Subject: Heavy-lift hexacopter for survey and light cargo

Hello,

We fly cameras, survey sensors and small parcels for surveyors and rescue teams. We need a battery-powered hexacopter that carries 5 kg and travels in an ordinary estate car. We expect to take 150 a year.

Without payload it should hover for half an hour. With the full 5 kg, its total thrust should be at least 1.7 times its weight, because we work in gusty valleys. Ready to fly without payload, it should weigh no more than 9 kg, so that one person can lift it out of the car.

In flight it may be up to 1.7 m across the propeller tips. Packed, the body must go into a case measuring 650 x 650 x 550 mm inside; anything that comes off can travel in a separate bag. One person should set it up within ten minutes, with at most one small hand key.

Some things are fixed. Our payloads clamp to two round 10 mm rods, 150 mm apart between centres, and need a space 250 mm wide and 200 mm deep below them. Our batteries are six-cell packs of 22.2 V and 10 Ah, 170 x 65 x 60 mm and 1.35 kg each, with 90 A plugs. Our autopilot is a 38.4 mm cube on a carrier of 94.5 x 44.3 mm, and its satellite receiver with compass is a puck 66 mm across.

It flies in dry weather, but from wet grass and gravel. Pilots land hard: allow for 2 g at full load, nose or tail first, on level ground.

We would like to pay no more than 3,500 euros each, without batteries, autopilot and payload. How and where the pieces are made is up to you.

Regards,
Head of Flight Operations

# The design

**What 5 kg and half an hour ask for**

I budget 7.2 kg with batteries, so 12.2 kg loaded, or 120 N. Each of the six rotors then hovers at 20 N. I size them for 38 N each: 6 x 38 = 228 N, 1.9 times the loaded weight.

I estimate 700 W for the unloaded hover. Half an hour takes 350 Wh, and one pack holds 222 Wh, so there are two in parallel.

A 2 g landing puts 2 x 120 / 2 = 120 N on each skid, at worst at its end.

**Fitting 1.46 m of rotors into a 650 mm case**

| Choice | Alternative | Why it loses |
|---|---|---|
| Arms fold down 85° | Fold sideways | Pivots lie 160 mm from the centre and pod noses 369 mm beyond. Square to the side, the noses stand √(160² + 369²) = 402 mm out: 0.80 m across |
| 464 mm propellers, rotors 500 mm out | 540 mm, filling the 1.7 m | Rotors move 80 mm out, and the folded pods would reach below the ground |
| Legs pull out | Fixed legs | They stop the two side arms at 50°, about 0.88 m across |
| Two 2 mm hub plates, 36 mm apart | One plate | At the arm's root it would need about 8 mm to stay at 30 MPa |

Neighbouring propellers clear each other by 500 - 464 = 36 mm. Folded, the pods hang 14 mm above the ground, so four arms fold with the aircraft standing.

**Where the price decides the hub**

Full thrust bends the arm's root with 38 N x 0.354 m = 13.5 N m. The plates' middles lie 38 mm apart, so each carries 354 N edgewise. Over 81 mm² beside the outer screws that is 4.4 MPa. The top plate's ribs between its openings are only 25 mm wide; there it is 38 N x 0.42 m / 0.038 m = 420 N over 50 mm², or 8.4 MPa, even if the rim carries nothing. A 2 g landing at 12.8 kg asks more of the two side ribs: 126 N x 0.19 m / 0.038 m = 630 N, or 13 MPa, still under the 30 above. Carbon-epoxy plate would be stiffer, but neither load needs it, so hub and battery box are phenolic laminate. Carbon is kept for the tubes, where stiffness per gram counts.

**An arm that locks without play**

The pivot lies 15 mm below the arm's axis, so thrust closes the joint: 38 N x 0.34 m = 13 N m presses the socket's shoulder on the hinge block with about 420 N, 31 mm above the pivot. The latch carries only droop and landing shocks. Its hook is a 6° wedge that a spring drives home, taking up wear.

Disc springs press the hinge with about 865 to 920 N, for an estimated 1.65 to 1.75 N m of drag. A level arm needs 1.3 N m, so an unlatched arm stays where it is put. The pivot's nut seats on a shoulder, so nobody sets this by feel.

The arm tube is 25 x 23 mm. At the socket's mouth it sees 38 N x 0.303 m = 11.5 N m, or 26 MPa on its 435 mm³ section modulus.

**Rotors**

A bought 340 rpm/V outrunner gives 60 / (2π x 340) = 0.028 N m/A and drives the propeller directly.

| Rotor | Needs | Has |
|---|---|---|
| Loaded hover, 20 N | 0.48 N m | 0.55 N m rated, 20 A |
| Full thrust, 38 N at 5,200 rpm | 0.9 N m | 0.95 N m peak, 35 A |

Two 696 bearings carry the shaft. The controller is screwed to the pod's aluminium lid, which is its heat sink in the rotor's wash. Blades fold on 4 mm pivots; disc springs give about 95 N mm of friction against their weight's 16.

**Legs that come off but can't fall off**

The struts lean out by 25°. At the bracket's mouth, the worst landing gives 120 N x 0.24 m = 29 N m, at most 47 MPa in the plain 25 x 22 mm tube. A cross bolt in the strut's notched top sets the skid straight and takes its twist. Two snap buttons hold the leg even if its clamp is left slack.

**Making 150 a year**

| Pieces | Material | Process |
|---|---|---|
| Hub plates, battery box panels | Phenolic laminate, 2 mm | Routed |
| Hinge blocks, sockets, pods, propeller hubs, leg brackets, tees, hangers | Aluminium 6061-T6 | Milled, anodised |
| Latches | Aluminium 7075-T6 | Milled |
| Pod lids, propeller caps | Aluminium 6061-T6, 1.9 mm | Laser-cut |
| Blades, 900 of each hand | PA6-GF30 | Injection moulded |
| Side panels, pod ends | ASA | Injection moulded |
| Skid caps | EPDM | Moulded |
| Plug panel, leg clip, puck seat | PA12 | Powder printed |
| Box bars; mast | 6061-T6; 7075-T6 | Sawn; bars also drilled and tapped |
| Mast foot and knuckle; collar | 6061-T6; brass C360 | Turned; foot and knuckle also milled |
| Arm tubes, struts, skids, rails | Carbon fibre | Bought, cut to length; arm tubes and struts also drilled |

Milling suits fittings with bores, slits and lugs at up to 900 a year. Flat pieces keep one thickness, so a router or laser finishes their outline. The moulds go to the blades and the repeated covers and caps.

**Power and signals**

Each controller may draw 30 A: 6 x 30 = 180 A, which two 90 A plugs just carry if the packs share it evenly. A fused board in the hub feeds 14 AWG pairs through hinges and tubes, with slack for folding and grommets in block and socket. Connectors at each arm's root, reached through openings in the top plate, let an arm be changed without soldering. The compass stands more than 200 mm above the board, on a folding mast.

The autopilot lands by itself once 2 Ah are left, or at 20.4 V if that comes first; the current sensor gives it both. A loaded hover takes 65 A, or about 70 at 12.8 kg, where 2 Ah last 103 seconds. Coming down from 120 m takes 75: 110 m at 2 m/s and the last 10 m at 0.5 m/s. Whether cold or worn packs keep that reserve is to be tested.

**Assembly and service**

Each arm is built on the bench, clamped true on a flat jig, then pinned and latched to its block. The block's chin locates it in the bottom plate. Legs and battery box follow, then side panels, top plate, autopilot, mast and balanced propellers.

**Check against the brief**

- Payload 5 kg on 10 mm rods 150 mm apart: met by layout; to be tested in flight.
- Space below, 250 mm wide and 200 deep: met. There are 233 mm under the hangers, and 306 mm between the legs at that height.
- Half an hour: to be tested. At 7.2 kg it uses 350 of 444 Wh. The pieces add up to nearer 7.8 kg, which would take about 395 Wh. The autopilot keeps 2 Ah, or 44 Wh, for landing, so 400 Wh can be used: a thin reserve. The milled pieces must be lightened toward the budget.
- Thrust 1.7 times the weight: not shown. I calculate 1.9 at 12.2 kg and 1.8 at 12.8 kg, but from an estimated 38 N; a rotor's thrust, torque and heat must first be measured on a stand.
- Under 9 kg: met, at the 7.2 kg budget or the estimated 7.8 kg.
- Span 1.7 m: met, 1.464 m.
- Case, 0.65 m square and 0.55 m high: met, about 0.52 m across and 0.45 m high, legs out and mast folded.
- One key: met; each leg has two clamp screws, and latches and mast work by hand. Ten minutes: to be tested.
- Batteries, autopilot and receiver: met; drawn in place are two 170 x 65 x 60 mm packs with 90 A plugs, the 38.4 mm cube on its 94.5 x 44.3 mm carrier and the 66 mm puck.
- 2 g landings: low stress in the plain tubes. At 12.8 kg it is 49 MPa in the struts, 75 in the skids beside their tees, and 81 in the rods with the payload at their front ends. Holes, joints and hub are to be tested with a drop.
- Dry weather, wet grass and gravel: to be tested. The hub is open on top and the motors have only shielded bearings, so rain is excluded.
- Price: not costed, so 3,500 euros isn't shown; quotes for all pieces must settle it. Phenolic plates, laser-cut lids, bought tubes and one arm design used six times serve it.

I accept two more limits. Loaded to 12.8 kg, I estimate 70 A, so 20 Ah last 17 minutes to empty, and the autopilot starts to land after 15. The side arms fold fully only with the legs out.

**What two joined packs can still do to people**

Only unplugging both packs isolates the motors for certain, and the packs must be within 0.2 V of each other when joined. Two needs follow, and both are missed:

- One loop plug, rated for 180 A, must cut the lead to the power board. Its connector, and the way of its thick leads, are still to be worked out.
- The hub must refuse a pair that is plugged in further apart. The circuit that compares the packs and keeps them apart at up to 90 A each, and its cooling, are still to be worked out.

Neither is in the model below, and both hold up release. Their mass, price and room in the hub are open too. How evenly a pair shares full thrust, and how warm its plugs get, is to be tested. At 180 A any uneven share overloads one plug, so the controllers' 30 A limit must come down, and full thrust be worked out again.

design.py (build123d, millimetres) builds the pieces and their assembly, and ends with product, the parts list, where each made piece names the folder of its shop programs. Its other words: bodies: what moves as one, the first standing still; joins: how the copies of a body hold; joints: a tree, each at 0 in the pose drawn; stops: copies that meet at the end of a range; springs: their two ends; cables: drawn only; order: each copy with the way it comes from, and how far; show: about six seconds of the product at work; carries: the load of its use; yearly: how many are made in a year; spec: the ratings, loads, sizes and flows of such a product; drives: what moves each axis; tools: tool points with their payload; balances: it walks, flies, swims or balances. Part 1 of 3:

FILE: design.py
"""Heavy-lift hexacopter: plate hub, six folding arms, folding propellers, battery box and two T-skids.

The nose points to -y. Arm 1 lies along +x, and the others follow anticlockwise.
"""
import math

from build123d import *


# ---- Layout
ARMS = 6
ROTOR_R = 500
ARM_Z = 398
SHEET = 2
M3, M3_CLEAR, M25, M25_CLEAR = 3, 3.2, 2.5, 2.7
M4_WASHER, M4_LARGE_WASHER = (9, 4.3, 0.8), (12, 4.3, 1)  # outside, inside, thickness
TAP_DEPTH = 7.5
LEAD_IN, PIN_LEAD_IN = 0.5, 0.3
PIN_PLAY, PIN_PRESS = 0.03, 0.02  # of a part that turns on a pin, and of one that holds it

# ---- Arm hinge; x runs outward from the pivot, z up from the arm's axis
PIVOT_R, PIVOT_Z, PIVOT_D = 160, -15, 4
FOLD, SIDE_FOLD = 85, 50
KNUCKLE = 5  # from the pivot to the shoulder, and to the socket's underside
BLOCK_BACK, BLOCK_W, BLOCK_LOW, BLOCK_TOP = -46, 30, -20, 16
BLOCK_WEB, BLOCK_CHANNEL, BLOCK_CHANNEL_R = -21, 16, 5  # cable channel
BLOCK_WINDOW = (-26.5, -2, 13, 22, 5)  # x, z, length, height, corner
BLOCK_SCREW_Y = 11.5
BLOCK_SCREWS = [(x, side * BLOCK_SCREW_Y) for x in (-38, -14) for side in (-1, 1)]
TAIL_BACK, TAIL_H = -76, 22  # the two side blocks reach inward over the leg brackets
CORNER_R = 3.3
LUGS_W, LUG_T, CLEVIS_PLAY = 21, 4.5, 0.2
THRUST_Y = LUGS_W / 2 + M4_WASHER[2]  # the outer faces of the two thrust washers
CLEVIS_W, CLEVIS_Y, CLEVIS_BACK = 2 * THRUST_Y + CLEVIS_PLAY, CLEVIS_PLAY / 2, -6
# The folded arm's heel lies flat on the block's chin, 11.5 from the pivot: 30 N at the motor give 890 N and 21 MPa there.
CHIN, CHIN_R, CHIN_PLAY, HEEL_FROM = (6, 16, 8.5), 2, 0.1, 9
# The pivot's lock nut is tightened on the end of its shoulder, so nothing is set by feel. Three pairs of disc springs in series, squeezed by 0.7 of their 1.2,
# press a pad, which can't turn in its cheek, on the thrust washers: 920 N give 1.75 N m of drag against the level arm's 1.3, and 0.1 of wear costs a ninth of it.
DRAG_PAD, DRAG_PAD_X, DRAG_PAD_PLAY = (8.5, 6.5, 4.6), -1, 0.04
DISC, DISC_PACKS, DISC_NEST = (12, 4.2, 0.6, 0.4), 3, 2  # outside, inside, thickness, cone
DISCS_Y = THRUST_Y + DRAG_PAD[2] + M4_LARGE_WASHER[2]
PIVOT_L, PIVOT_THREAD = 36, 6
PIVOT_HEAD_Y = PIVOT_L - BLOCK_W / 2
WIRE_HOLE, BLOCK_WIRE_Z, SOCKET_WIRE_Z = 12, -7.5, -4
SLEEVE_BORE, SLEEVE_GRIP, SLEEVE_LIP, LOOM_D = 9, 0.4, (12.9, 0.7), 8  # the long grommet in the block, where the loom is tied
SOCKET_GROMMET, PLATE_GROMMET = (11, 8, 14, 1.5), (WIRE_HOLE, 8, 16, 2)  # hole, bore, outside and thickness of the lip on each side of the wall
BULLET, BULLET_R, PHASE_BULLET_X, PHASE_BULLET_Z = (5.2, 3.4, 18), 88, -26, 2  # outside, lead, length; where they begin
SIGNAL_R, SIGNAL_Z = 98, 12  # where the connector of an arm's signal lead begins
FLANGE_X, SOCKET_FLOOR, SOCKET_END = 13, 8, 37
CATCH_TOP, CATCH_BACK = 20.5, 8.5  # the flange ends in a ridge, whose sloping back lifts the hook as the arm comes up
FLANGE = [(9.2, -22.5), (BLOCK_W / 2, -12), (BLOCK_W / 2, 9), (5, CATCH_TOP)]  # half of its outline: y, z
LEDGE_Z, EAR_L = 15, 9

# ---- Latch; its origin is its pin
LATCH_Z, LATCH_T, LATCH_HUB, LATCH_OPEN = 12, 6, 4.3, 20
LATCH_TAIL, LATCH_TAIL_H, LATCH_CROWN, LATCH_TAB = 14, 4, 16.5, 18.5
# Catch and hook are arcs about a point beside the pin: a wedge of 6 degrees, which locks itself from a friction of 0.1. The spring drives it on until the arm's shoulder
# is tight on the block. 10 degrees to either side take up 0.33 of scatter or wear; at the worst scatter, 0.25, the hook still overlaps the catch by 1.8 of its 3.8.
CATCH_R, CATCH_AT, CATCH_RAMP, LATCH_TAKE_UP = 14, 30, 6, 10  # radius; direction of the contact from the pin
HOOK_TOOTH, HOOK_THROAT = 5.4, 10.8
SLOT_W = LATCH_T + 0.2
SLOT_FLOOR = LATCH_Z - LATCH_TAIL * math.sin(math.radians(LATCH_OPEN)) - LATCH_TAIL_H / 2 * math.cos(math.radians(LATCH_OPEN))
CLEVIS_TOP = SLOT_FLOOR - 2
SPRING_X, SPRING_SEAT, SPRING_POCKET = -11, 0, 6
SPRING_D, SPRING_WIRE, SPRING_COILS, SPRING_FREE = 5.5, 0.6, 6, 13.5  # the tab moves at 3.5 N, and is fully open at 6.5 N
SPRING_L = LATCH_Z - LATCH_TAIL_H / 2 - SPRING_SEAT

# ---- Tubes and the slit collars that hold them
TUBE_D, TUBE_WALL, LEG_WALL, TUBE_BORE = 25, 1, 1.5, 25.1  # walls
COLLAR_D, COLLAR_FLATS, RIB_W = 29, 28, 10
ARM_RIB = (22.5, 18.7, CORNER_R)  # height, height of the screw, root radius
LEG_RIB = (24.5, 20.6, 6.5)
SLIT_W, SAW_D, SAW_Z, SAW_STOP = 1.2, 40, 30.5, 19  # the slit ends in the saw's arc
CLAMP_IN, CROSS_IN = 4.5, 14  # clamp screw from the collar's mouth; cross bolt from the tube's end
CROSS_HOLE = 3.1

# ---- Motor pod; its origin is where the arm's axis meets the motor's
POD_BACK, POD_NOSE, POD_W, POD_LOW, POD_TOP = -45, 29, 41, -15, 16
POD_NOSE_R, POD_BACK_R, POD_WALL, POD_RIM, POD_DECK = 13, 5, 2, 1.5, 3
POD_MOUTH, POD_FLOOR, POD_WIRE_HOLE = -72, -44, 20
POD_EAR, POD_CLAMP_IN, POD_SAW_STOP = 14, 18, 10
POD_PANELS, POD_PANEL = (-22, 2), (22, 22, 0.6)
POD_VENT, POD_VENT_PITCH, POD_VENTS = (17, 2), 4.5, 4  # in each panel
POD_BOSS, POD_INSIDE_R = 3, 5
LID_SCREWS = [(x, side * y) for x, y in ((-39.5, 15), (20.5, 13)) for side in (-1, 1)]
LID_T, LID_PLAY, LID_DRAINS = 1.9, 0.15, (-38, 18)
PHASE_SLOT, SHAFT_HOLE = (-34.5, 10, 13), 12  # x, length, width
END_T, END_FROM, END_TOP = 1.2, 16.5, 14.5
ARM_TUBE_L = ROTOR_R + POD_FLOOR - PIVOT_R - SOCKET_FLOOR
# The controller is screwed, spreader down and on thermal paste, to the aluminium lid; lid and pod lie in the rotor's wash, and its 5 W warm it by about 20 K.
ESC, ESC_X, ESC_SCREWS, ESC_THREAD = (46, 25, 9), -10, (-15, 15), 5
ESC_Z = POD_LOW + LID_T
VENT_PLACES = [(x, (n - (POD_VENTS - 1) / 2) * POD_VENT_PITCH) for x in POD_PANELS for n in range(POD_VENTS)]

# ---- Motor, 5008 class: four M3 on a 25 circle below, a 4 pilot and M3 on a 12 circle above
MOTOR_D, MOTOR_H, MOTOR_BASE_D, MOTOR_BASE_T, MOTOR_PCD = 55, 26, 42, 4.5, 25
STATOR_D, STATOR_Z, STATOR_H, STATOR_SEAT, SLOTS, POLES = 49, 7.5, 8, 19, 24, 28
TOOTH_W, COIL_FROM, COIL_TO = 1.8, 16, 23.2
RING_Z, RING_H, SPOKES = 6, 11, 6
SHAFT_D, BEARING_D, BEARING_W, BEARING_Z = 6, 15, 5, (2, 15)  # 696 bearings
PROP_PCD, PROP_PILOT = 12, 4

# ---- Propeller
PROP_R, BLADE_PIVOT = 232, 22
ROOT_W, ROOT_T, ROOT_L, ROOT_EYE = 16, 4.3, 11, 4.2
HUB_T, HUB_GAP, CAP_T = 3, 7.1, 1.9
HUB_BLOCK, HUB_BLOCK_R, HUB_END_R = (27, 20), 1.5, 6.5
HUB_WINDOW = (8, 6, 12, 2.1)  # x, length, width, corner
HUB_GROOVE = (12, 3, 0.8, 20)  # in the block's sides: straight length, height, depth, diameter of its run-outs
# Three disc springs in series, squeezed by 0.8 of their 1.2, pinch each root between two PTFE washers with 165 N, or 130 to 195 at the limits of the stack.
# That gives 95 N mm of friction against the blade's weight of 16, and keeps the root flat up to 850 N mm at least; full thrust tilts it with 650.
BLADE_WASHER, BLADE_SHIM = (13, 4.3, 0.5), (13, 4.3, 0.2)
BLADE_DISC, BLADE_DISCS = (12, 4.2, 0.4, 0.4), 3
BLADE_Z = HUB_T + BLADE_WASHER[2] + ROOT_T / 2
SHIM_Z = BLADE_Z + ROOT_T / 2 + BLADE_WASHER[2]
BLADE_DISCS_Z = SHIM_Z + BLADE_SHIM[2]
PROP_H, BLADE_THREAD = HUB_T + HUB_GAP + CAP_T, 5  # the pivot's shoulder runs through cap and hub, and its lock nut seats on the shoulder's end
BLADE_FOLD, BLADE_STOWED = 93.4, 75  # where the neck meets the hub's block; where the blades lie along the arm
BLADE_ROWS = [  # from the pivot; leading and trailing edge; pitch angle; thickness; thickness at the edges; rise
    (ROOT_L, ROOT_W / 2, -ROOT_W / 2, 0, ROOT_T, ROOT_T, 0),
    (17, 8.4, -8.6, 6, 4.2, 3.2, 0),
    (24, 10, -12.5, 14, 4.1, 1.8, 0),
    (32, 13, -20.5, 19, 3.8, 1.0, 0),
    (41, 15, -25.5, 20.5, 3.6, 0.8, 0),
    (54, 15.5, -26, 20, 3.4, 0.8, 0),
    (75, 15.4, -24.6, 18, 3.1, 0.8, 0),
    (105, 14.3, -21.7, 15, 2.7, 0.8, 0),
    (140, 12.3, -18.4, 12.5, 2.3, 0.8, 0),
    (170, 9.8, -14.8, 11, 1.9, 0.8, 0),
    (189, 7.6, -12, 10, 1.6, 0.8, 0),
    (199, 6, -10.4, 9.5, 1.5, 0.8, 0),
    (204, 4.6, -9.6, 8.5, 1.5, 0.9, 0.5),
    (207, 2.4, -9.4, 6, 1.7, 1.1, 1.7),
    (209, -0.8, -9.7, 3, 2, 1.4, 3.5),
    (PROP_R - BLADE_PIVOT, -3.5, -10, 0, 2.2, 1.6, 5),
]
BLADE_CAMBER = 0.055  # camber and pitch are set for the thrust
CHORD_STEPS = (0, 0.04, 0.12, 0.3, 0.5, 0.75, 1)
ROTOR_POSE = (87, 89, 88, 92, 90, 97)  # each hub's angle to its arm
BLADE_POSE = (9, 4, 0, 7, 8, 3)  # how far its blades stand folded toward the middle
CLOCKWISE = (1, 3, 5)
RED_ENDS, GREEN_ENDS = (4, 5), (1, 2)

# ---- Hub
DECK_Z, ROOF_Z = ARM_Z + BLOCK_LOW, ARM_Z + BLOCK_TOP  # the plates' inner faces
HUB_H = ROOF_Z - DECK_Z
BELLY_Z, TOP_Z = DECK_Z - SHEET, ROOF_Z + SHEET
TIP_R = PIVOT_R + CLEVIS_BACK - 0.5  # the plates end short of the folded arm
FACET_R, FACET_W, WING_ANGLE, KINK_R = 125, 66, 34, 10
PANEL_IN, PANEL_PLAY, WING_L, TAB_W, TAB_Y = 1.6, 0.3, 31, 11, 19
OPENING_R, OPENING, OPENING_NECK = 82, (62, 26), (48, 24)
SPACER_INNER_R, SPACER_OUTER_R = 68, 112
BOARD_D, BOARD_T, POST_D, POST_H, POST_R, POST_ANGLES = 96, 2, 6, 10, 40, (30, 150, 210, 330)
BOARD_Z = DECK_Z + POST_H
ARM_PADS, MAIN_PADS, REGULATOR_PADS = (40, 7, 2.3), (4, 7, 4.9), (31, 3, 1)  # radius, half their spacing, hole for the lead
SENSOR, SENSOR_Y, SENSOR_POSTS = (44, 22, 20), 74, 54
MODULE_R, PAD = 80, (30, 18, 1.5)  # they sit on double-sided foam tape
REGULATOR, RECEIVER, MODEM, BUZZER = (38, 20, 10), (40, 20, 11), (48, 28, 12), (30, 9)
REGULATOR_AT, MODEM_AT, BUZZER_AT, RECEIVER_AT = (210, 330), 150, 270, 30
XT90, XT90_X, XT90_PINS, XT90_SCREWS = (10.4, 21), 15, 11, 28  # XT90E panel socket
LEG_WIRE_X, LEG_WIRE_Y, LEG_PLUG_Z = 104, 33, 354
SMALL_PLUG, LEG_PLUG_X = (4.6, 2.5, 16), 2.7
MODEM_WHIP, CONTROL_WHIP, WHIP_L, WHIP_GAP = (-LEG_WIRE_X, LEG_WIRE_Y), (-102, -46), 95, 4
WHIPS = [MODEM_WHIP, CONTROL_WHIP]
SMA_D, SMA_PITCH, SMA_L, SMA_HOLE, SMA_FLATS, SMA_NUT, SMA_TAIL = 6.35, 25.4 / 36, 11, 6.5, 8, 2, 9  # SMA bulkhead jack, 1/4-36

# ---- Autopilot and mast
CARRIER, CUBE, CUBE_TOP = (44.3, 94.5, 14), 38.4, 450
CARRIER_Z = TOP_Z + PAD[2]
CUBE_NOTCH, CUBE_USB = (14, 6, 1.5), (7, 2)  # in each side: width, height, depth; the socket in it
PORT_DEPTH, PLUG_GRIP = 4, 0.04  # a plug is so much wider than its socket
SUPPLY_PLUG, SUPPLY_PORTS = (14, 5.4, 9), [(-9, -26), (9, -26)]  # POWER 1 and 2: Molex CLIK-Mate 2.0 mm, 6 ways, too large for any data port
GH_PITCH, GH_BODY = 1.25, (4.2, 7)  # the data ports: JST GH
DATA_PORTS = {"TELEM 1": (-14, 39, 6), "TELEM 2": (-2, 39, 6), "CAN 1": (11, 39, 4), "USB": (-15, 27, 6), "GPS 1": (-2.5, 27, 8), "CAN 2": (8, 27, 4), "I2C": (16, 27, 4)}  # x, y, ways
SIX_WAY_PORTS, FOUR_WAY_PORTS = ("TELEM 1", "USB"), ("CAN 1", "I2C")  # those in use: modem and buzzer; puck and rangefinder
SERVO_PITCH, SERVO_PIN, SERVO_COLUMNS = 2.54, 0.64, 16  # the servo rail: three rows of square pins
SERVO_PLUG, SERVO_DEPTH, SERVO_Z = (2.5, 14, 7.8), 6, 7
RAIL_PINS_X = [(n - (SERVO_COLUMNS - 1) / 2) * SERVO_PITCH for n in range(SERVO_COLUMNS)]
SERVO_X, RC_IN_X = RAIL_PINS_X[6:6 + ARMS], RAIL_PINS_X[-1]  # the six motor outputs; the receiver's input
OUTPUT_X = sum(SERVO_X) / ARMS  # the six signal leads share one housing, which goes on in one push and keeps the motors in their order
MAST_X, MAST_Y, MAST_D, MAST_TOP, MAST_TIES_Z = 13, 72, 5, 592, (495, 555)
MAST_LOOP, MAST_LOOP_END = 12, (9, 476)  # the puck's lead lies in a loop that lets the mast fold either way: its radius; how far off the mast and how high it ends
FOOT_D, FOOT_T, FOOT_PCD, FOOT_NECK, FOOT_SHOULDER, FOOT_H = 26, 4, 19, 13, 9, 18.5
MAST_PIVOT, MAST_PIN, MAST_FOLD, MAST_POST, TONGUE_T = 15, 3, 91, 10, 4
KNUCKLE_SHOULDER, KNUCKLE_THREAD, KNUCKLE_H, KNUCKLE_SOCKET = 6, (9, 28), 32, 16  # from its pin
MAST_COLLAR_L, MAST_COLLAR_NUT, MAST_PITCH, MAST_TURNS = 26, 10, 1, 13
FOOT_POST, MAST_SKIRT, TONGUE_SLOT = MAST_POST - 0.04, MAST_POST + 0.1, TONGUE_T + 0.1
KNUCKLE_NOSE, KNUCKLE_SEAT = 7.4, MAST_D + 0.1
SEAT_D, SEAT_T, SEAT_STEM, SEAT_Z = 46, 5, 18, 597
SEAT_WIRE = (10.5, 4)  # radius and width of the slot, open to the rim, into which the puck's cable slips
PUCK_D, PUCK_H, PUCK_SEAM, PUCK_LIGHT = 66, 14, (4.5, 0.5), (26, 2, 6.7)  # seam: height, width; light: length, width, height
PUCK_SCREWS, PUCK_THREAD = [(0, -18.5), (0, 18.5)], 4

# ---- Legs; z runs up the strut from the skid's axis
SPLAY, TRACK = 25, 536
SKID_D, SKID_L, SKID_CAP_D, SKID_CAP_L, SKID_CAP_END, SKID_CAP_RIBS = 18, 392, 32, 32, 5, 10
SKID_CAP_EDGE, SKID_CAP_GRIP = 3, 0.6
SKID_Z = SKID_CAP_D / 2
LEG_L = (BELLY_Z - SKID_Z) / math.cos(math.radians(SPLAY))
LEG_ROOT_X = TRACK / 2 - LEG_L * math.sin(math.radians(SPLAY))
BRACKET_HEAD, BRACKET_NECK, BRACKET_FLOOR, BRACKET_MOUTH = (32, 46, 6), -18, -26, -68
BRACKET_SCREWS = [(x, side * BLOCK_SCREW_Y) for x in (-10, 10) for side in (-1, 1)]
BRACKET_CORE, BRACKET_CLAMPS = 20, (6, 22)
NUT_TRAP, NUT_TRAP_DEPTH = (5.6, 7.6, 2.1), 1.5  # its clamp screws are undone for transport, so they run in steel lock nuts
# The skid is bonded with epoxy in the tee's closed sleeve (2,600 mm2)
TEE_L, TEE_SLEEVE, TEE_BORE, TEE_H, TEE_FLOOR = 46, 21, SKID_D + 0.2, 44, 12
TEE_RIB, TEE_EAR_L, TEE_CLAMPS, TEE_BLEND = (23, 19.5, 5), 26.5, (5, 21.5), 5
TEE_PIN, TEE_PIN_WALL, TEE_PIN_SLOT = (3, 30), 0.6, 0.4  # ISO 8752
# The strut's top is notched for the bracket's cross bolt, which sets the skid straight and carries its twist, 400 N a notch at 2 g.
NOTCH_L, NOTCH_FLARE = 17, 1.5
# Two sprung buttons snap through strut and bracket as the leg goes home, either way round: it stays on even if its clamp is left slack.
BUTTON_D, BUTTON_IN, BUTTON_STAND, BUTTON_PRESS = 8, 30, 4, 6.5  # from the strut's top; above its skin; degrees that its leaf bends
BUTTON_LEAF, BUTTON_KNEE, BUTTON_RIVET = (48, 10, 0.6), 2.4, 4  # length, width, thickness; half the height of its bend
BUTTON_FREE, BUTTON_SET = 26, 0.2  # across its leaves, which the strut closes to 20 with 5 N each; they stand so far into its wall
BUTTON_HOLE, BUTTON_CATCH = BUTTON_D + 0.3, BUTTON_D + 0.5  # in the strut; in the bracket
NUT_FLATS, NUT_POCKET = 5.5, 2.2
STRUT_L = LEG_L + BRACKET_FLOOR - TEE_FLOOR
CLIP_Z, CLIP_H, CLIP_REACH, CLIP_SCREW_Y, CLIP_EYE = 104, 14, 54, 19, (4, 30)
CLIP_WALL, CLIP_EAR_W = 2.4, 10
RANGEFINDER, RANGEFINDER_HOOD, SHELF_W, SHELF_T = (16, 20, 7), (8.6, 3.5), 18, 4
SHELF_SCREW_Y, SHELF_SEAT, RANGEFINDER_THREAD = -6, 7.5, 5.5  # the screw at the shelf's tip, and its spot face, from the rangefinder's back
# The antenna on the strut is of the kind for conducting bases: an inverted F over its own ground foil. It faces outboard
ANTENNA_Z, ANTENNA_L, ANTENNA_T, ANTENNA_ARC, ANTENNA_AT = 119, 56, 2.5, 84, -28
TIES_Z = (193, 248)

# ---- Battery box and payload rails
BOX_W, BOX_L, BOX_LOW, BOX_TOP = 140, 224, 264, 370
BAR, BAR_IN = 6.35, 2
BAR_X = BOX_W / 2 - SHEET - BAR / 2
BAR_Z = (BOX_LOW + BAR_IN + BAR / 2, BOX_TOP - BAR_IN - BAR / 2)
HANGER_Y, HANG_Y, FLOOR_Y = 76, 60, 96
SIDE_SCREWS = (-HANGER_Y, 0, HANGER_Y)
FLOOR_Z = BAR_Z[0] + BAR / 2
HANG_H = BELLY_Z - BOX_TOP + BAR_IN
SIDE_WINDOW = (-24, 340, 72, 30)  # y, z, length, height
FRONT_SLOTS, FRONT_SLOT_W = ((17, 353), (60, 311)), 4
PACK, PACK_X, PACK_PAD = (65, 170, 60), 33.5, (56, 150, 2)  # 6S 10 Ah
PACK_Z = FLOOR_Z + SHEET + PACK_PAD[2]
STRAP_W, STRAP_T = 20, 1.5
RAIL_D, RAIL_X, RAIL_Z, RAIL_L, RAIL_FRONT = 10, 75, 250, 325, -172
HANGER_T, HANGER_D, HANGER_STEM, HANGER_EAR, HANGER_SLIT = 6, 16, 4, (10, 17, 12.5), 1.7

LOW = (Align.CENTER, Align.CENTER, Align.MIN)
HIGH = (Align.CENTER, Align.CENTER, Align.MAX)


def polar(r, angle, across=0):
    """The point r along a ray at that angle, and across to its left."""
    c, s = math.cos(math.radians(angle)), math.sin(math.radians(angle))
    return r * c - across * s, r * s + across * c


ARM_ANGLES = [k * 360 / ARMS for k in range(ARMS)]
BAY_ANGLES = [a + 180 / ARMS for a in ARM_ANGLES]
REAR_BAY = 90
BLOCK_HOLES = [polar(PIVOT_R + x, a, y) for a in ARM_ANGLES for x, y in BLOCK_SCREWS]
SPACER_HOLES = [polar(SPACER_INNER_R, a) for a in ARM_ANGLES] + [polar(SPACER_OUTER_R, a) for a in BAY_ANGLES]
POST_HOLES = [polar(POST_R, a) for a in POST_ANGLES] + [(side * SENSOR_POSTS / 2, SENSOR_Y) for side in (-1, 1)]
SIDE_ARMS = (0, 3)
LEG_HOLES = [polar(LEG_ROOT_X + x, ARM_ANGLES[k], y) for k in SIDE_ARMS for x, y in BRACKET_SCREWS]
TAIL_HOLES = [(LEG_ROOT_X - PIVOT_R + x, y) for x, y in BRACKET_SCREWS]
HANG_HOLES = [(x, y) for x in (-BAR_X, BAR_X) for y in (-HANG_Y, HANG_Y)]
FLOOR_HOLES = [(x, y) for x in (-BAR_X, BAR_X) for y in (-FLOOR_Y, FLOOR_Y)]
FOOT_HOLES = [polar(FOOT_PCD / 2, 45 + 90 * k) for k in range(4)]
MAST_HOLES = [(MAST_X + x, MAST_Y + y) for x, y in FOOT_HOLES]
MOTOR_HOLES = [polar(MOTOR_PCD / 2, 45 + 90 * k) for k in range(4)]
PROP_HOLES = [(0, -PROP_PCD / 2), (0, PROP_PCD / 2)]
BLADE_HOLES = [(BLADE_PIVOT, 0), (-BLADE_PIVOT, 0)]
CATCH_CENTRE = polar(CATCH_R * math.sin(math.radians(CATCH_RAMP)), CATCH_AT - 90)


def at(x, y, z, way=(0, 0, 1)):
    """A place whose z axis points that way."""
    return Plane((x, y, z), z_dir=way).location


UP, DOWN, LEFT, RIGHT, FORE, AFT = (0, 0, 1), (0, 0, -1), (-1, 0, 0), (1, 0, 0), (0, -1, 0), (0, 1, 0)


# ======================================================================== Hub
def hub_plate_blank():
    """Outline, panel slots and screw holes that the two plates share."""
    kink_x, kink_y = polar(FACET_R, 180 / ARMS, -FACET_W / 2)
    tip_y = kink_y - (TIP_R - kink_x) * math.tan(math.radians(360 / ARMS - WING_ANGLE))
    corner = [(kink_x, -kink_y), (TIP_R, -tip_y), (TIP_R, tip_y), (kink_x, kink_y)]
    with BuildSketch() as plate:
        Polygon(*[polar(x, a, y) for a in ARM_ANGLES for x, y in corner], align=None)
        fillet([v for v in plate.vertices() if math.hypot(v.X, v.Y) < TIP_R], KINK_R)
        fillet([v for v in plate.vertices() if math.hypot(v.X, v.Y) > TIP_R], 3)
        with PolarLocations(FACET_R - PANEL_IN - SHEET / 2, ARMS, BAY_ANGLES[0]), Locations((0, -TAB_Y), (0, TAB_Y)):
            SlotCenterToCenter(TAB_W, SHEET + PANEL_PLAY, rotation=90, mode=Mode.SUBTRACT)
        with Locations(BLOCK_HOLES + SPACER_HOLES):
            Circle(M3_CLEAR / 2, mode=Mode.SUBTRACT)
    return plate.sketch


def make_top_plate():
    blank = hub_plate_blank()
    with BuildSketch() as opening:
        with Locations((OPENING_R, 0)):
            SlotOverall(*OPENING, rotation=90)
        with Locations(((OPENING_NECK[0] + OPENING_R) / 2, 0)):
            RectangleRounded(OPENING_R - OPENING_NECK[0], OPENING_NECK[1], 8)
        fillet([v for v in opening.vertices() if abs(v.X - OPENING_R + OPENING[1] / 2) < 0.01 and abs(v.Y) < OPENING_NECK[1] / 2 + 0.01], 5)
    with BuildPart() as plate:
        extrude(blank, SHEET)
        with BuildSketch():
            with Locations([Rot(0, 0, a) for a in BAY_ANGLES if a != REAR_BAY]):
                add(opening.sketch)
            with Locations(MAST_HOLES):
                Circle(M3_CLEAR / 2)
        extrude(amount=SHEET, mode=Mode.SUBTRACT)
    return plate.part


def make_bottom_plate():
    blank = hub_plate_blank()
    with BuildPart() as plate:
        extrude(blank, SHEET)
        with BuildSketch():
            with Locations(POST_HOLES + LEG_HOLES + HANG_HOLES):
                Circle(M3_CLEAR / 2)
            with Locations((LEG_WIRE_X, LEG_WIRE_Y)):
                Circle(WIRE_HOLE / 2)
            with Locations(WHIPS):
                Circle(SMA_HOLE / 2)
            with PolarLocations(PIVOT_R + CLEVIS_BACK, ARMS):  # each notch locates a hinge block by its chin
                RectangleRounded(2 * (CHIN[0] + CHIN_PLAY), CHIN[1] + 2 * CHIN_PLAY, CHIN_R + CHIN_PLAY)
            Circle(POST_R / 2)  # air for the board
        extrude(amount=SHEET, mode=Mode.SUBTRACT)
    return plate.part


def panel_face(depth):
    """Corners of a side panel's face that lies so deep behind the outer one; x points outward."""
    kink = Vector(-depth, FACET_W / 2 + (PANEL_IN + depth) * math.tan(math.radians(WING_ANGLE / 2)))
    end = kink + Vector(polar(WING_L + depth * math.tan(math.radians(WING_ANGLE / 2)), 90 - WING_ANGLE))
    return [(end.X, -end.Y), (kink.X, -kink.Y), (kink.X, kink.Y), (end.X, end.Y)]


def make_side_panel():
    with BuildPart() as panel:
        with BuildSketch(Plane.XY.offset(PANEL_PLAY / 2)) as wall:
            Polygon(*panel_face(0), *reversed(panel_face(SHEET)), align=None)
            fillet(wall.vertices().group_by(Axis.X)[1], KINK_R + PANEL_IN)
            fillet(wall.vertices().group_by(Axis.X)[0], KINK_R + PANEL_IN + SHEET)
        extrude(amount=HUB_H - PANEL_PLAY, dir=UP)
        with Locations((-SHEET / 2, -TAB_Y, HUB_H / 2), (-SHEET / 2, TAB_Y, HUB_H / 2)):
            Box(SHEET, TAB_W, HUB_H + 2 * SHEET - PANEL_PLAY)
        levels = panel.edges().group_by(Axis.Z)
        chamfer([edge for edge in levels[0] + levels[-1] if edge.center().X > LEAD_IN - SHEET], LEAD_IN)
    return panel.part


def make_plug_panel():
    wall = make_side_panel()
    with BuildPart() as panel:
        add(wall)
        with BuildSketch(Plane.YZ):
            with Locations((-XT90_X, HUB_H / 2), (XT90_X, HUB_H / 2)):
                RectangleRounded(XT90[0] + 0.6, XT90[1] + 0.6, 1.5)
                with Locations((0, -XT90_SCREWS / 2), (0, XT90_SCREWS / 2)):
                    Circle(M25_CLEAR / 2)
        extrude(amount=-SHEET, mode=Mode.SUBTRACT)
    return panel.part


def make_hub_spacer():
    with BuildPart() as spacer:
        with BuildSketch():
            RegularPolygon(NUT_FLATS / 2, 6, major_radius=False)
        extrude(amount=HUB_H)
        with Locations(at(0, 0, HUB_H), at(0, 0, 0, DOWN)):
            Hole(M3 / 2, TAP_DEPTH)
    return spacer.part


def make_power_board():
    with BuildPart() as board:
        with BuildSketch():
            Circle(BOARD_D / 2)
            with Locations(POST_HOLES[:len(POST_ANGLES)]):
                Circle(M3_CLEAR / 2, mode=Mode.SUBTRACT)
            for (r, half, hole), angles in ((ARM_PADS, ARM_ANGLES), (MAIN_PADS, [REAR_BAY]), (REGULATOR_PADS, REGULATOR_AT)):
                with Locations([polar(r, a, side * half) for a in angles for side in (-1, 1)]):
                    Circle(hole / 2, mode=Mode.SUBTRACT)
        extrude(amount=BOARD_T)
    return board.part


# ======================================================================== Arm hinge
def bore(place, diameter, depth):
    """A flat-bottomed hole below that place, as a solid to take away."""
    return place * Solid.make_cylinder(diameter / 2, depth, Plane((0, 0, -depth)))


def make_hinge_block():
    length, height = KNUCKLE - BLOCK_BACK, BLOCK_TOP - BLOCK_LOW
    with BuildPart() as block:
        with BuildSketch(Plane.XZ) as side:
            with Locations((BLOCK_BACK, BLOCK_LOW)):
                Rectangle(length, height, align=Align.MIN)
            fillet(side.vertices().group_by(Axis.X)[-1].sort_by(Axis.Y)[0], KNUCKLE + 0.5)
            with Locations(BLOCK_WINDOW[:2]):
                RectangleRounded(*BLOCK_WINDOW[2:], mode=Mode.SUBTRACT)
            with Locations((0, PIVOT_Z)):
                Circle(PIVOT_D / 2, mode=Mode.SUBTRACT)
            with Locations((0, LATCH_Z)):
                Circle((PIVOT_D - PIN_PRESS) / 2, mode=Mode.SUBTRACT)
        extrude(amount=BLOCK_W / 2, both=True)
        with BuildSketch(Plane.XY.offset(BLOCK_LOW)):  # cable channel
            with Locations((BLOCK_BACK, 0)):
                RectangleRounded(2 * (BLOCK_WEB - BLOCK_BACK), BLOCK_CHANNEL, BLOCK_CHANNEL_R)
        extrude(amount=height, mode=Mode.SUBTRACT)
        with BuildSketch(Plane.YZ.offset(CLEVIS_BACK)) as clevis:
            with Locations((CLEVIS_Y, BLOCK_LOW)):
                RectangleRounded(CLEVIS_W, 2 * (CLEVIS_TOP - BLOCK_LOW), CORNER_R)
        extrude(amount=KNUCKLE - CLEVIS_BACK, mode=Mode.SUBTRACT)
        extrude(Pos(KNUCKLE - LEAD_IN - CLEVIS_BACK, 0, 0) * clevis.sketch, LEAD_IN, taper=-45, mode=Mode.SUBTRACT)
        with BuildSketch(Plane.XZ):  # window for the drag pad
            with Locations((DRAG_PAD_X, PIVOT_Z)):
                SlotOverall(*DRAG_PAD[:2])
        extrude(amount=-BLOCK_W, mode=Mode.SUBTRACT)
        mouths = [wire for wire in block.faces().sort_by(Axis.Y)[-1].inner_wires() if wire.center().X > CLEVIS_BACK]
        chamfer([edge for wire in mouths for edge in wire.edges()], PIN_LEAD_IN)
        with BuildSketch(Plane.XY.offset(BLOCK_LOW)):  # chin
            with Locations((CLEVIS_BACK - CHIN[0] / 2, 0)):
                RectangleRounded(*CHIN[:2], CHIN_R)
        extrude(amount=-CHIN[2])
        chamfer(block.faces().sort_by(Axis.Z)[0].edges(), LEAD_IN)
        with BuildSketch(Plane.XY.offset(SLOT_FLOOR)):  # latch slot
            SlotCenterToCenter(2 * LATCH_TAIL + 1, SLOT_W)
        extrude(amount=height, mode=Mode.SUBTRACT)
        add(bore(at(SPRING_X, 0, BLOCK_TOP), SPRING_POCKET, BLOCK_TOP - SPRING_SEAT), mode=Mode.SUBTRACT)
        add(bore(at(0, 0, BLOCK_WIRE_Z, RIGHT), WIRE_HOLE, -BLOCK_BACK), mode=Mode.SUBTRACT)
        for x, y in BLOCK_SCREWS:
            add([bore(at(x, y, BLOCK_TOP), M3, TAP_DEPTH), bore(at(x, y, BLOCK_LOW, DOWN), M3, TAP_DEPTH)], mode=Mode.SUBTRACT)
    return block.part


def make_side_hinge_block():
    """The leg's bracket is bolted to its two tails, so that a landing loads both hub plates edgewise instead of bending one."""
    plain = make_hinge_block()
    with BuildPart() as block:
        add(plain)
        with BuildSketch(Plane.XY.offset(BLOCK_LOW)):
            with Locations(((TAIL_BACK + BLOCK_BACK) / 2, 0)):
                Rectangle(BLOCK_BACK - TAIL_BACK, BLOCK_W)
                Rectangle(BLOCK_BACK - TAIL_BACK, BLOCK_CHANNEL, mode=Mode.SUBTRACT)
            with Locations(TAIL_HOLES):
                Circle(M3_CLEAR / 2, mode=Mode.SUBTRACT)
        extrude(amount=TAIL_H)
    return block.part


def make_drag_pad():
    """Its origin is the pivot; z = 0 bears on the thrust washer."""
    with BuildPart() as pad:
        with BuildSketch():
            with Locations((DRAG_PAD_X, 0)):
                SlotOverall(DRAG_PAD[0] - DRAG_PAD_PLAY, DRAG_PAD[1] - DRAG_PAD_PLAY)
            Circle(PIVOT_D / 2, mode=Mode.SUBTRACT)
        extrude(amount=DRAG_PAD[2])
        chamfer(pad.faces().sort_by(Axis.Z)[-1].inner_wires()[0].edges(), PIN_LEAD_IN)
    return pad.part


def collar_body(length, rib, relief=None):
    """A tube collar along +x from its root, with two flats, and a rib for the clamp screws toward -z, which is cut back over the relief."""
    height, _, root = rib
    with BuildPart() as collar:
        with BuildSketch(Plane.YZ) as section:
            Circle(COLLAR_D / 2)
            Rectangle(COLLAR_FLATS, 2 * COLLAR_D, mode=Mode.INTERSECT)
            Rectangle(RIB_W, height, align=(Align.CENTER, Align.MAX))
            fillet(section.vertices().group_by(Axis.Y)[1], root)
            fillet(section.vertices().group_by(Axis.Y)[0], 1)
        extrude(amount=length)
        if relief:
            with BuildSketch(Plane.XZ):
                with Locations((relief[0], -LEDGE_Z)):
                    RectangleRounded(relief[1] - relief[0], height, CORNER_R, align=(Align.MIN, Align.MAX))
            extrude(amount=COLLAR_D, both=True, mode=Mode.SUBTRACT)
    return collar.part


def collar_cuts(length, depth, rib, clamps, stop=SAW_STOP, cross=CROSS_HOLE):
    """What is cut from that collar: the tube's seat with its lead-in, the slit, and the holes of clamp screws and cross bolt."""
    with BuildPart() as cuts:
        with BuildSketch():
            r = TUBE_BORE / 2
            Polygon((length - depth, 0), (length, 0), (length, r + LEAD_IN), (length - LEAD_IN, r), (length - depth, r), align=None)
        revolve(axis=Axis.X)
        with BuildSketch(Plane.XZ):
            SlotCenterPoint((stop + length, -SAW_Z), (stop, -SAW_Z), SAW_D)
        extrude(amount=SLIT_W / 2, both=True)
        for inset in clamps:
            add([bore(at(length - inset, side * RIB_W, -rib[1], (0, side, 0)), d, RIB_W) for side, d in ((1, M3_CLEAR), (-1, M3))])
        add(bore(at(length - depth + CROSS_IN, COLLAR_D, 0, AFT), cross, 2 * COLLAR_D))
    return cuts.part


def heel_z(x):
    """Height of the socket's heel at x: folded, it lies in the plane of the chin."""
    return PIVOT_Z + (CLEVIS_BACK - x * math.cos(math.radians(FOLD))) / math.sin(math.radians(FOLD))


def make_arm_socket():
    length = SOCKET_END - FLANGE_X
    barrel = Pos(FLANGE_X, 0, 0) * collar_body(length, ARM_RIB, (0, length - EAR_L))
    cuts = Pos(FLANGE_X, 0, 0) * collar_cuts(length, SOCKET_END - SOCKET_FLOOR, ARM_RIB, [CLAMP_IN])
    with BuildPart() as socket:
        add(barrel)
        with BuildSketch(Plane.YZ.offset(KNUCKLE)):
            Polygon(*FLANGE, *[(-y, z) for y, z in reversed(FLANGE)], align=None)
        extrude(amount=FLANGE_X - KNUCKLE)
        with BuildSketch(Plane.XZ):  # the face that the hook bears on, and the ridge's back
            with Locations((KNUCKLE, LEDGE_Z)):
                Rectangle(CATCH_R, CATCH_R, align=Align.MIN)
            with Locations((CATCH_CENTRE[0], LATCH_Z + CATCH_CENTRE[1])):
                Circle(CATCH_R, mode=Mode.SUBTRACT)
            Polygon((KNUCKLE, BLOCK_TOP), (CATCH_BACK, CATCH_TOP), (KNUCKLE, CATCH_TOP), align=None)
        extrude(amount=BLOCK_W, both=True, mode=Mode.SUBTRACT)
        with BuildSketch(Plane.XZ):  # the heel
            below = FLANGE[0][1] - 1
            Polygon((KNUCKLE, BLOCK_LOW), (KNUCKLE, below), (FLANGE_X, below), *[(x, heel_z(x)) for x in (FLANGE_X, HEEL_FROM)], align=None)
        extrude(amount=BLOCK_W, both=True, mode=Mode.SUBTRACT)
        with BuildSketch(Plane.XZ.offset(-LUGS_W / 2), Plane.XZ.offset(LUGS_W / 2 - LUG_T)):
            with Locations((0, PIVOT_Z)):
                Circle(KNUCKLE)
                Rectangle(KNUCKLE, 2 * KNUCKLE, align=(Align.MIN, Align.CENTER))
                with Locations((KNUCKLE - CORNER_R, KNUCKLE)):
                    Rectangle(CORNER_R, CORNER_R, align=Align.MIN)
                with Locations((KNUCKLE - CORNER_R, KNUCKLE + CORNER_R)):
                    Circle(CORNER_R, mode=Mode.SUBTRACT)
                Circle((PIVOT_D + 0.02) / 2, mode=Mode.SUBTRACT)
        extrude(amount=LUG_T)
        chamfer(socket.edges().filter_by(GeomType.CIRCLE).filter_by(lambda edge: edge.radius < PIVOT_D / 2 + 0.1 and edge.is_closed).sort_by(Axis.Y)[-1], PIN_LEAD_IN)
        add(cuts, mode=Mode.SUBTRACT)
        add(bore(at(FLANGE_X, 0, SOCKET_WIRE_Z, RIGHT), SOCKET_GROMMET[0], FLANGE_X), mode=Mode.SUBTRACT)
    return socket.part


def make_latch():
    """The spring lifts its tail until the hook wedges on the catch; with the arm down, the heel meets the top plate LATCH_TAKE_UP further on."""
    h, past = LATCH_TAIL_H / 2, math.radians(LATCH_TAKE_UP)
    heel = (BLOCK_TOP - LATCH_Z - LATCH_TAIL * math.sin(past)) / math.cos(past)
    with BuildSketch() as gullet:
        Polygon((LATCH_HUB, 0), (2 * CATCH_R, 0), (2 * CATCH_R, HOOK_THROAT), (6.6, HOOK_THROAT), (3.5, 4.8), align=None)
        with Locations(CATCH_CENTRE):
            Circle(CATCH_R, mode=Mode.INTERSECT)
        fillet([v for v in gullet.vertices() if v.Y > h], 1.25)
    with BuildPart() as latch:
        with BuildSketch(Plane.XZ) as side:
            Polygon((-LATCH_TAIL, -h), (0, -h), (LATCH_HUB, 0), (LATCH_HUB, HOOK_TOOTH), (14.6, HOOK_TOOTH), (18, 9.5), (11.5, LATCH_CROWN), (1.6, LATCH_CROWN),
                    (1.6, LATCH_TAB), (-1.6, LATCH_TAB), (-1.6, heel), (-LATCH_TAIL, heel), align=None)
            Circle(LATCH_HUB)
            add(gullet.sketch, mode=Mode.SUBTRACT)
            fillet([v for v in side.vertices() if v.Y > LATCH_TAB - 0.01], 0.7)
            fillet([v for v in side.vertices() if v.X > 11 and v.Y > 9], 2)
            fillet([v for v in side.vertices() if v.X < 0 and abs(math.hypot(v.X, v.Y) - LATCH_HUB) < 0.01 or abs(v.X - 1.6) + abs(v.Y - LATCH_CROWN) < 0.01], 1.25)
            Circle((PIVOT_D + PIN_PLAY) / 2, mode=Mode.SUBTRACT)
        extrude(amount=LATCH_T / 2, both=True)
        chamfer(latch.faces().sort_by(Axis.Y)[-1].inner_wires()[0].edges(), PIN_LEAD_IN)
    return latch.part


def make_block_grommet():
    """z = 0 lies under its lip."""
    r, lip, length = (WIRE_HOLE + SLEEVE_GRIP) / 2, SLEEVE_LIP[0] / 2, CLEVIS_BACK - BLOCK_WEB
    return revolved((SLEEVE_BORE / 2, -length), (r - LEAD_IN, -length), (r, LEAD_IN - length), (r, 0), (lip, 0), (lip, SLEEVE_LIP[1]), (SLEEVE_BORE / 2 + LEAD_IN, SLEEVE_LIP[1]), (SLEEVE_BORE / 2, 0))


def make_grommet(size, wall):
    """The wall lies in its groove, from z = 0 down."""
    hole, inside, outside, lip = size
    with BuildPart() as grommet:
        with BuildSketch(Plane.XZ) as half:
            with Locations((inside / 2, -wall / 2)):
                Rectangle((outside - inside) / 2, wall + 2 * lip, align=(Align.MIN, Align.CENTER))
            with Locations((hole / 2, -wall / 2)):
                Rectangle(outside, wall, align=(Align.MIN, Align.CENTER), mode=Mode.SUBTRACT)
            fillet(half.vertices().group_by(Axis.X)[0] + half.vertices().group_by(Axis.X)[-1], 0.4 * lip)
        revolve(axis=Axis.Z)
    return grommet.part


def make_loom_tie():
    """Drawn tight round an arm's three leads, where it bears on the grommet and takes their pull, or round the mast and its cable."""
    with BuildPart() as tie:
        add(ring(LOOM_D + 2, LOOM_D, 2.5))
        with Locations((LOOM_D / 2 + 2.3, 0, 0)):
            Box(3.6, 5, 4.7, align=LOW)
    return tie.part


def make_inline_connector(size):
    r, lead_r, length = size[0] / 2, size[1] / 2, size[2]
    return revolved((lead_r, 0), (r - LEAD_IN, 0), (r, 2), (r, 0.6 * length), (r - LEAD_IN, 0.6 * length), (r - LEAD_IN, length), (lead_r, length))


def make_latch_spring():
    with BuildPart() as spring:
        with BuildSketch():
            Circle(SPRING_D / 2)
            Circle(SPRING_D / 2 - SPRING_WIRE, mode=Mode.SUBTRACT)
        extrude(amount=SPRING_L)
    return spring.part


def tube(diameter, length, wall=TUBE_WALL):
    """Along z from 0."""
    with BuildPart() as piece:
        with BuildSketch():
            Circle(diameter / 2)
            Circle(diameter / 2 - wall, mode=Mode.SUBTRACT)
        extrude(amount=length)
    return piece.part


def make_arm_tube():
    stock = tube(TUBE_D, ARM_TUBE_L)
    with BuildPart() as arm:
        add(stock)
        with Locations((0, 0, CROSS_IN), (0, 0, ARM_TUBE_L - CROSS_IN)):
            Cylinder(CROSS_HOLE / 2, 2 * TUBE_D, rotation=(90, 0, 0), mode=Mode.SUBTRACT)
    return arm.part


# ======================================================================== Motor pod
def pod_outline(inset=0):
    with BuildSketch() as outline:
        with Locations(((POD_BACK + POD_NOSE) / 2, 0)):
            Rectangle(POD_NOSE - POD_BACK - 2 * inset, POD_W - 2 * inset)
        fillet(outline.vertices().group_by(Axis.X)[-1], POD_NOSE_R - inset)
        fillet(outline.vertices().group_by(Axis.X)[0], POD_BACK_R - inset)
    return outline.sketch


def pod_cavity():
    """The room for the speed controller, between the four bosses of the lid screws."""
    (back_x, back_y), (nose_x, nose_y) = LID_SCREWS[1], LID_SCREWS[3]
    with BuildSketch() as room:
        with Locations(((back_x + nose_x) / 2, 0)):
            RectangleRounded(nose_x - back_x - 2 * POD_BOSS, POD_W - 2 * POD_WALL, POD_INSIDE_R)
        with Locations((POD_BACK + POD_WALL, 0)):
            RectangleRounded(-POD_BACK, 2 * (back_y - POD_BOSS), POD_INSIDE_R, align=(Align.MIN, Align.CENTER))
        with Locations((POD_NOSE - POD_WALL, 0)):
            RectangleRounded(POD_NOSE, 2 * (nose_y - POD_BOSS), POD_INSIDE_R, align=(Align.MAX, Align.CENTER))
    return room.sketch


POD_COLLAR = Pos(POD_BACK, 0, 0) * Rot(0, 180, 0)


def make_motor_pod():
    length = POD_BACK - POD_MOUTH
    barrel = POD_COLLAR * collar_body(length, ARM_RIB, (POD_EAR, 2 * length))
    cuts = POD_COLLAR * collar_cuts(length, POD_FLOOR - POD_MOUTH, ARM_RIB, [POD_CLAMP_IN], POD_SAW_STOP)
    outline, rebate, room = (Pos(0, 0, POD_LOW) * s for s in (pod_outline(), pod_outline(POD_RIM), pod_cavity()))
    with BuildPart() as pod:
        extrude(outline, POD_TOP - POD_LOW)
        add(barrel)
        extrude(room, POD_TOP - POD_DECK - POD_LOW, mode=Mode.SUBTRACT)
        extrude(rebate, LID_T, mode=Mode.SUBTRACT)
        add(cuts, mode=Mode.SUBTRACT)
        add(bore(at(POD_BACK, 0, 0, LEFT), POD_WIRE_HOLE, 2 * POD_WALL), mode=Mode.SUBTRACT)
        with BuildSketch(Plane.XY.offset(POD_TOP)):
            Circle(SHAFT_HOLE / 2)
            with Locations(MOTOR_HOLES):
                Circle(M3_CLEAR / 2)
            with Locations((PHASE_SLOT[0], 0)):
                RectangleRounded(*PHASE_SLOT[1:], CORNER_R)
        extrude(amount=-POD_DECK, mode=Mode.SUBTRACT)
        with BuildSketch(Plane.XZ.offset(POD_W / 2 - POD_PANEL[2]), Plane.XZ.offset(-POD_W / 2)):
            with Locations([(x, 0) for x in POD_PANELS]):
                RectangleRounded(*POD_PANEL[:2], CORNER_R)
        extrude(amount=POD_PANEL[2], mode=Mode.SUBTRACT)
        with BuildSketch(Plane.XZ):
            with Locations(VENT_PLACES):
                SlotOverall(*POD_VENT)
        extrude(amount=POD_W, both=True, mode=Mode.SUBTRACT)
        add([bore(at(x, y, ESC_Z, DOWN), M25, TAP_DEPTH) for x, y in LID_SCREWS], mode=Mode.SUBTRACT)
    return pod.part


def make_pod_lid():
    outline = pod_outline(POD_RIM + LID_PLAY)
    with BuildPart() as lid:
        extrude(outline, LID_T)
        with BuildSketch():
            with Locations(LID_SCREWS + [(ESC_X + x, 0) for x in ESC_SCREWS]):
                Circle(M25_CLEAR / 2)
            with Locations([(x, 0) for x in LID_DRAINS]):
                SlotOverall(18, 3.5, rotation=90)
        extrude(amount=LID_T, mode=Mode.SUBTRACT)
    return lid.part


def make_pod_end():
    outer, inner = pod_outline(-END_T), pod_outline()
    with BuildPart() as end:
        with BuildSketch(Plane.XY.offset(POD_LOW)):
            add(outer)
            add(inner, mode=Mode.SUBTRACT)
            with Locations((END_FROM, 0)):
                Rectangle(POD_W, 2 * POD_W, align=(Align.MIN, Align.CENTER), mode=Mode.INTERSECT)
        extrude(amount=END_TOP - POD_LOW)
        with BuildSketch(Plane.XZ):  # draft on the upper and lower edges
            reach = POD_NOSE + END_T + 1
            lean = (reach - END_FROM) * math.tan(math.radians(1))
            Polygon((END_FROM, POD_LOW), (reach, POD_LOW + lean), (reach, END_TOP - lean), (END_FROM, END_TOP), align=None)
        extrude(amount=POD_W, both=True, mode=Mode.INTERSECT)
    return end.part


def make_foam_pad():
    with BuildPart() as pad:
        with BuildSketch():
            RectangleRounded(*PAD[:2], 2)
        extrude(amount=PAD[2])
    return pad.part

def make_speed_controller():
    """Its flat heat spreader lies on z = 0."""
    with BuildPart() as esc:
        Box(*ESC, align=LOW)
        fillet(esc.edges().filter_by(Axis.X).group_by(Axis.Z)[-1], 1.5)
        add([bore(at(x, 0, 0, DOWN), M25, ESC_THREAD) for x in ESC_SCREWS], mode=Mode.SUBTRACT)
    return esc.part


# ======================================================================== Motor, bought as a unit
def revolved(*points):
    """A solid about z from its half section (r, z)."""
    with BuildPart() as piece:
        with BuildSketch(Plane.XZ):
            Polygon(*points, align=None)
        revolve(axis=Axis.Z)
    return piece.part


def ring(outer, inner, height):
    return revolved((inner / 2, 0), (outer / 2, 0), (outer / 2, height), (inner / 2, height))


def make_motor_base():
    r, seat, (low, high) = BEARING_D / 2, STATOR_SEAT / 2, BEARING_Z
    body = revolved((r, 0), (MOTOR_BASE_D / 2 - 1, 0), (MOTOR_BASE_D / 2, 1), (MOTOR_BASE_D / 2, MOTOR_BASE_T), (seat + 1, MOTOR_BASE_T), (seat + 1, STATOR_Z), (seat, STATOR_Z),
                    (seat, high + BEARING_W), (r, high + BEARING_W), (r, high), (r - 1, high), (r - 1, low + BEARING_W), (r, low + BEARING_W))
    with BuildPart() as base:
        add(body)
        with BuildSketch():
            with Locations(MOTOR_HOLES):
                Circle(M3 / 2)
            with PolarLocations(15.2, 4):
                SlotOverall(12, 7, rotation=90)
        extrude(amount=MOTOR_BASE_T, mode=Mode.SUBTRACT)
    return base.part


def make_stator_core():
    with BuildPart() as core:
        with BuildSketch(Plane.XY.offset(STATOR_Z)):
            Circle(COIL_FROM - 0.3)
            with PolarLocations(COIL_FROM - 1, SLOTS):
                Rectangle(STATOR_D / 2 - COIL_FROM, TOOTH_W, align=(Align.MIN, Align.CENTER))
            with PolarLocations(COIL_TO + 0.1, SLOTS):
                Rectangle(2, 4.8, align=(Align.MIN, Align.CENTER))
            Circle(STATOR_D / 2, mode=Mode.INTERSECT)
            Circle(STATOR_SEAT / 2, mode=Mode.SUBTRACT)
        extrude(amount=STATOR_H)
    return core.part


def make_windings():
    middle = STATOR_Z + STATOR_H / 2
    with BuildPart() as coil:
        with BuildSketch(Plane.YZ.offset(COIL_FROM)):
            with Locations((0, middle)):
                SlotOverall(STATOR_H + 5, 3.9, rotation=90)
                Rectangle(TOOTH_W, STATOR_H, mode=Mode.SUBTRACT)
        extrude(amount=COIL_TO - COIL_FROM)
    links = Pos(0, 0, STATOR_Z - 1.6) * ring(2 * COIL_FROM + 3, 2 * COIL_FROM + 1, 1)
    with BuildPart() as windings:
        add(links)
        with PolarLocations(0, SLOTS):
            add(coil.part)
    return windings.part


def make_magnet_ring():
    with BuildPart() as rotor:
        with BuildSketch(Plane.XY.offset(RING_Z)):
            Circle(MOTOR_D / 2)
            Circle(MOTOR_D / 2 - 1.2, mode=Mode.SUBTRACT)
            with PolarLocations(STATOR_D / 2 + 0.3, POLES):
                Rectangle(2, 4.4, align=(Align.MIN, Align.CENTER))
        extrude(amount=RING_H)
    return rotor.part


def make_motor_bell():
    r, rim, race = MOTOR_D / 2, RING_Z + RING_H, BEARING_Z[1] + BEARING_W
    dome = revolved((SHAFT_D / 2, race), (4.3, race), (4.3, race + 1), (11, race + 1), (23, race), (r - 2, rim + 0.5), (r - 2, rim), (r, rim), (r, rim + 1.2),
                    (24, race + 2), (10.5, MOTOR_H - 2), (10, MOTOR_H), (SHAFT_D / 2, MOTOR_H))
    with BuildSketch() as window:
        Circle(r - 1.2)
        Circle(12, mode=Mode.SUBTRACT)
        Polygon((3, 0), polar(40, -180 / SPOKES, 1.5), polar(40, 180 / SPOKES, -1.5), align=None, mode=Mode.INTERSECT)
        fillet(window.vertices(), 1.5)
    with BuildPart() as bell:
        add(dome)
        with BuildSketch(Plane.XY.offset(rim)):
            with PolarLocations(0, SPOKES):
                add(window.sketch)
        extrude(amount=MOTOR_H, mode=Mode.SUBTRACT)
        add([bore(at(x, y, MOTOR_H), M3, MOTOR_H - race - 1) for x, y in PROP_HOLES], mode=Mode.SUBTRACT)
    return bell.part


def make_motor_shaft():
    r, p, groove = SHAFT_D / 2, PROP_PILOT / 2 - 0.02, BEARING_Z[0]
    return revolved((0, 0.2), (r, 0.2), (r, groove - 0.7), (2.5, groove - 0.7), (2.5, groove), (r, groove), (r, MOTOR_H), (p, MOTOR_H), (p, MOTOR_H + 3.6), (p - 0.4, MOTOR_H + 4), (0, MOTOR_H + 4))


def make_shaft_clip():
    with BuildPart() as clip:
        with BuildSketch(Plane.XY.offset(BEARING_Z[0] - 0.7)):
            Circle(5.5)
            Circle(2.5, mode=Mode.SUBTRACT)
            Rectangle(6, 4.1, align=(Align.MIN, Align.CENTER), mode=Mode.SUBTRACT)
        extrude(amount=0.7)
    return clip.part


def make_bearing_outer():
    r = BEARING_D / 2
    return revolved((4.5, 0.3), (6.2, 0.3), (6.2, 0), (r, 0), (r, BEARING_W), (6.2, BEARING_W), (6.2, BEARING_W - 0.3), (4.5, BEARING_W - 0.3))


def make_bearing_inner():
    return ring(8.9, SHAFT_D, BEARING_W)


# ======================================================================== Propeller
def prop_hub_outline():
    with BuildSketch() as outline:
        Polygon((-BLADE_PIVOT, -HUB_END_R), (-HUB_BLOCK[0] / 2, -HUB_BLOCK[1] / 2), (HUB_BLOCK[0] / 2, -HUB_BLOCK[1] / 2), (BLADE_PIVOT, -HUB_END_R),
                (BLADE_PIVOT, HUB_END_R), (HUB_BLOCK[0] / 2, HUB_BLOCK[1] / 2), (-HUB_BLOCK[0] / 2, HUB_BLOCK[1] / 2), (-BLADE_PIVOT, HUB_END_R), align=None)
        with Locations(BLADE_HOLES):
            Circle(HUB_END_R)
    return outline.sketch


def prop_hub_openings():
    with BuildSketch() as openings:
        with Locations((-HUB_WINDOW[0], 0), (HUB_WINDOW[0], 0)):
            RectangleRounded(*HUB_WINDOW[1:])
        with Locations(PROP_HOLES):
            Circle(M3_CLEAR / 2)
    return openings.sketch


def make_prop_hub():
    outline, openings = prop_hub_outline(), prop_hub_openings()
    with BuildPart() as hub:
        extrude(outline, HUB_T)
        with BuildSketch(Plane.XY.offset(HUB_T)):
            RectangleRounded(*HUB_BLOCK, HUB_BLOCK_R)
        extrude(amount=HUB_GAP)
        extrude(openings, HUB_T + HUB_GAP, mode=Mode.SUBTRACT)
        Hole(PROP_PILOT / 2)
        with Locations([(x, y, HUB_T) for x, y in BLADE_HOLES]):
            CounterSinkHole(PIVOT_D / 2, PIVOT_D / 2 + PIN_LEAD_IN, counter_sink_angle=90)
        length, height, depth, run_out = HUB_GROOVE
        with BuildSketch(Plane.XY.offset(HUB_T + HUB_GAP / 2)):
            with GridLocations(1, HUB_BLOCK[1] + run_out - 2 * depth, 1, 2):
                SlotCenterToCenter(length, run_out)
        extrude(amount=height / 2, both=True, mode=Mode.SUBTRACT)
    return hub.part


def make_prop_cap():
    outline, openings = prop_hub_outline(), prop_hub_openings()
    with BuildPart() as cap:
        extrude(outline, CAP_T)
        extrude(openings, CAP_T, mode=Mode.SUBTRACT)
        with Locations(BLADE_HOLES):
            Hole(PIVOT_D / 2)
    return cap.part


def blade_line(row, side):
    """Points from leading to trailing edge on the upper face (side 1), the mean line (0) or the lower face (-1)."""
    x, lead, trail, pitch, thick, edge, rise = row
    camber = BLADE_CAMBER * (lead - trail) * (1 - edge / thick)
    points = []
    for s in CHORD_STEPS:
        y, fullness = lead + (trail - lead) * s, 2.6 * math.sqrt(s) * (1 - s)
        points.append(Vector(x, y, rise + y * math.tan(math.radians(pitch)) + 4 * camber * s * (1 - s) + side * (edge + (thick - edge) * fullness) / 2))
    return points


def blade_curve(row, side):
    return Edge.make_spline(blade_line(row, side), parameters=[math.sqrt(s) * 0.5 + s * 0.5 for s in CHORD_STEPS])


def blade_section(row):
    upper, lower = blade_curve(row, 1), blade_curve(row, -1)
    return Face(Wire([upper, Edge.make_line(upper @ 1, lower @ 1), lower, Edge.make_line(lower @ 0, upper @ 0)]))


def make_ccw_blade():
    sections = [blade_section(row) for row in BLADE_ROWS]
    with BuildPart() as blade:
        loft(sections)
        with BuildSketch():
            Circle(ROOT_W / 2)
            Rectangle(ROOT_L, ROOT_W, align=(Align.MIN, Align.CENTER))
            Circle(ROOT_EYE / 2, mode=Mode.SUBTRACT)
        extrude(amount=ROOT_T / 2, both=True)
    return blade.part


def make_cw_blade():
    other = make_ccw_blade()
    with BuildPart() as blade:
        mirror(other, Plane.XZ)
    return blade.part


# ======================================================================== Legs
BRACKET_COLLAR = Plane((0, 0, BRACKET_NECK), x_dir=DOWN, z_dir=AFT).location
BRACKET_FACE = Rot(0, SPLAY, 0)  # the face that lies against the bottom plate
LEG_SCREWS = [(-LEG_RIB[1], BRACKET_MOUTH + z) for z in BRACKET_CLAMPS]
BUTTON_Z = BRACKET_FLOOR - BUTTON_IN
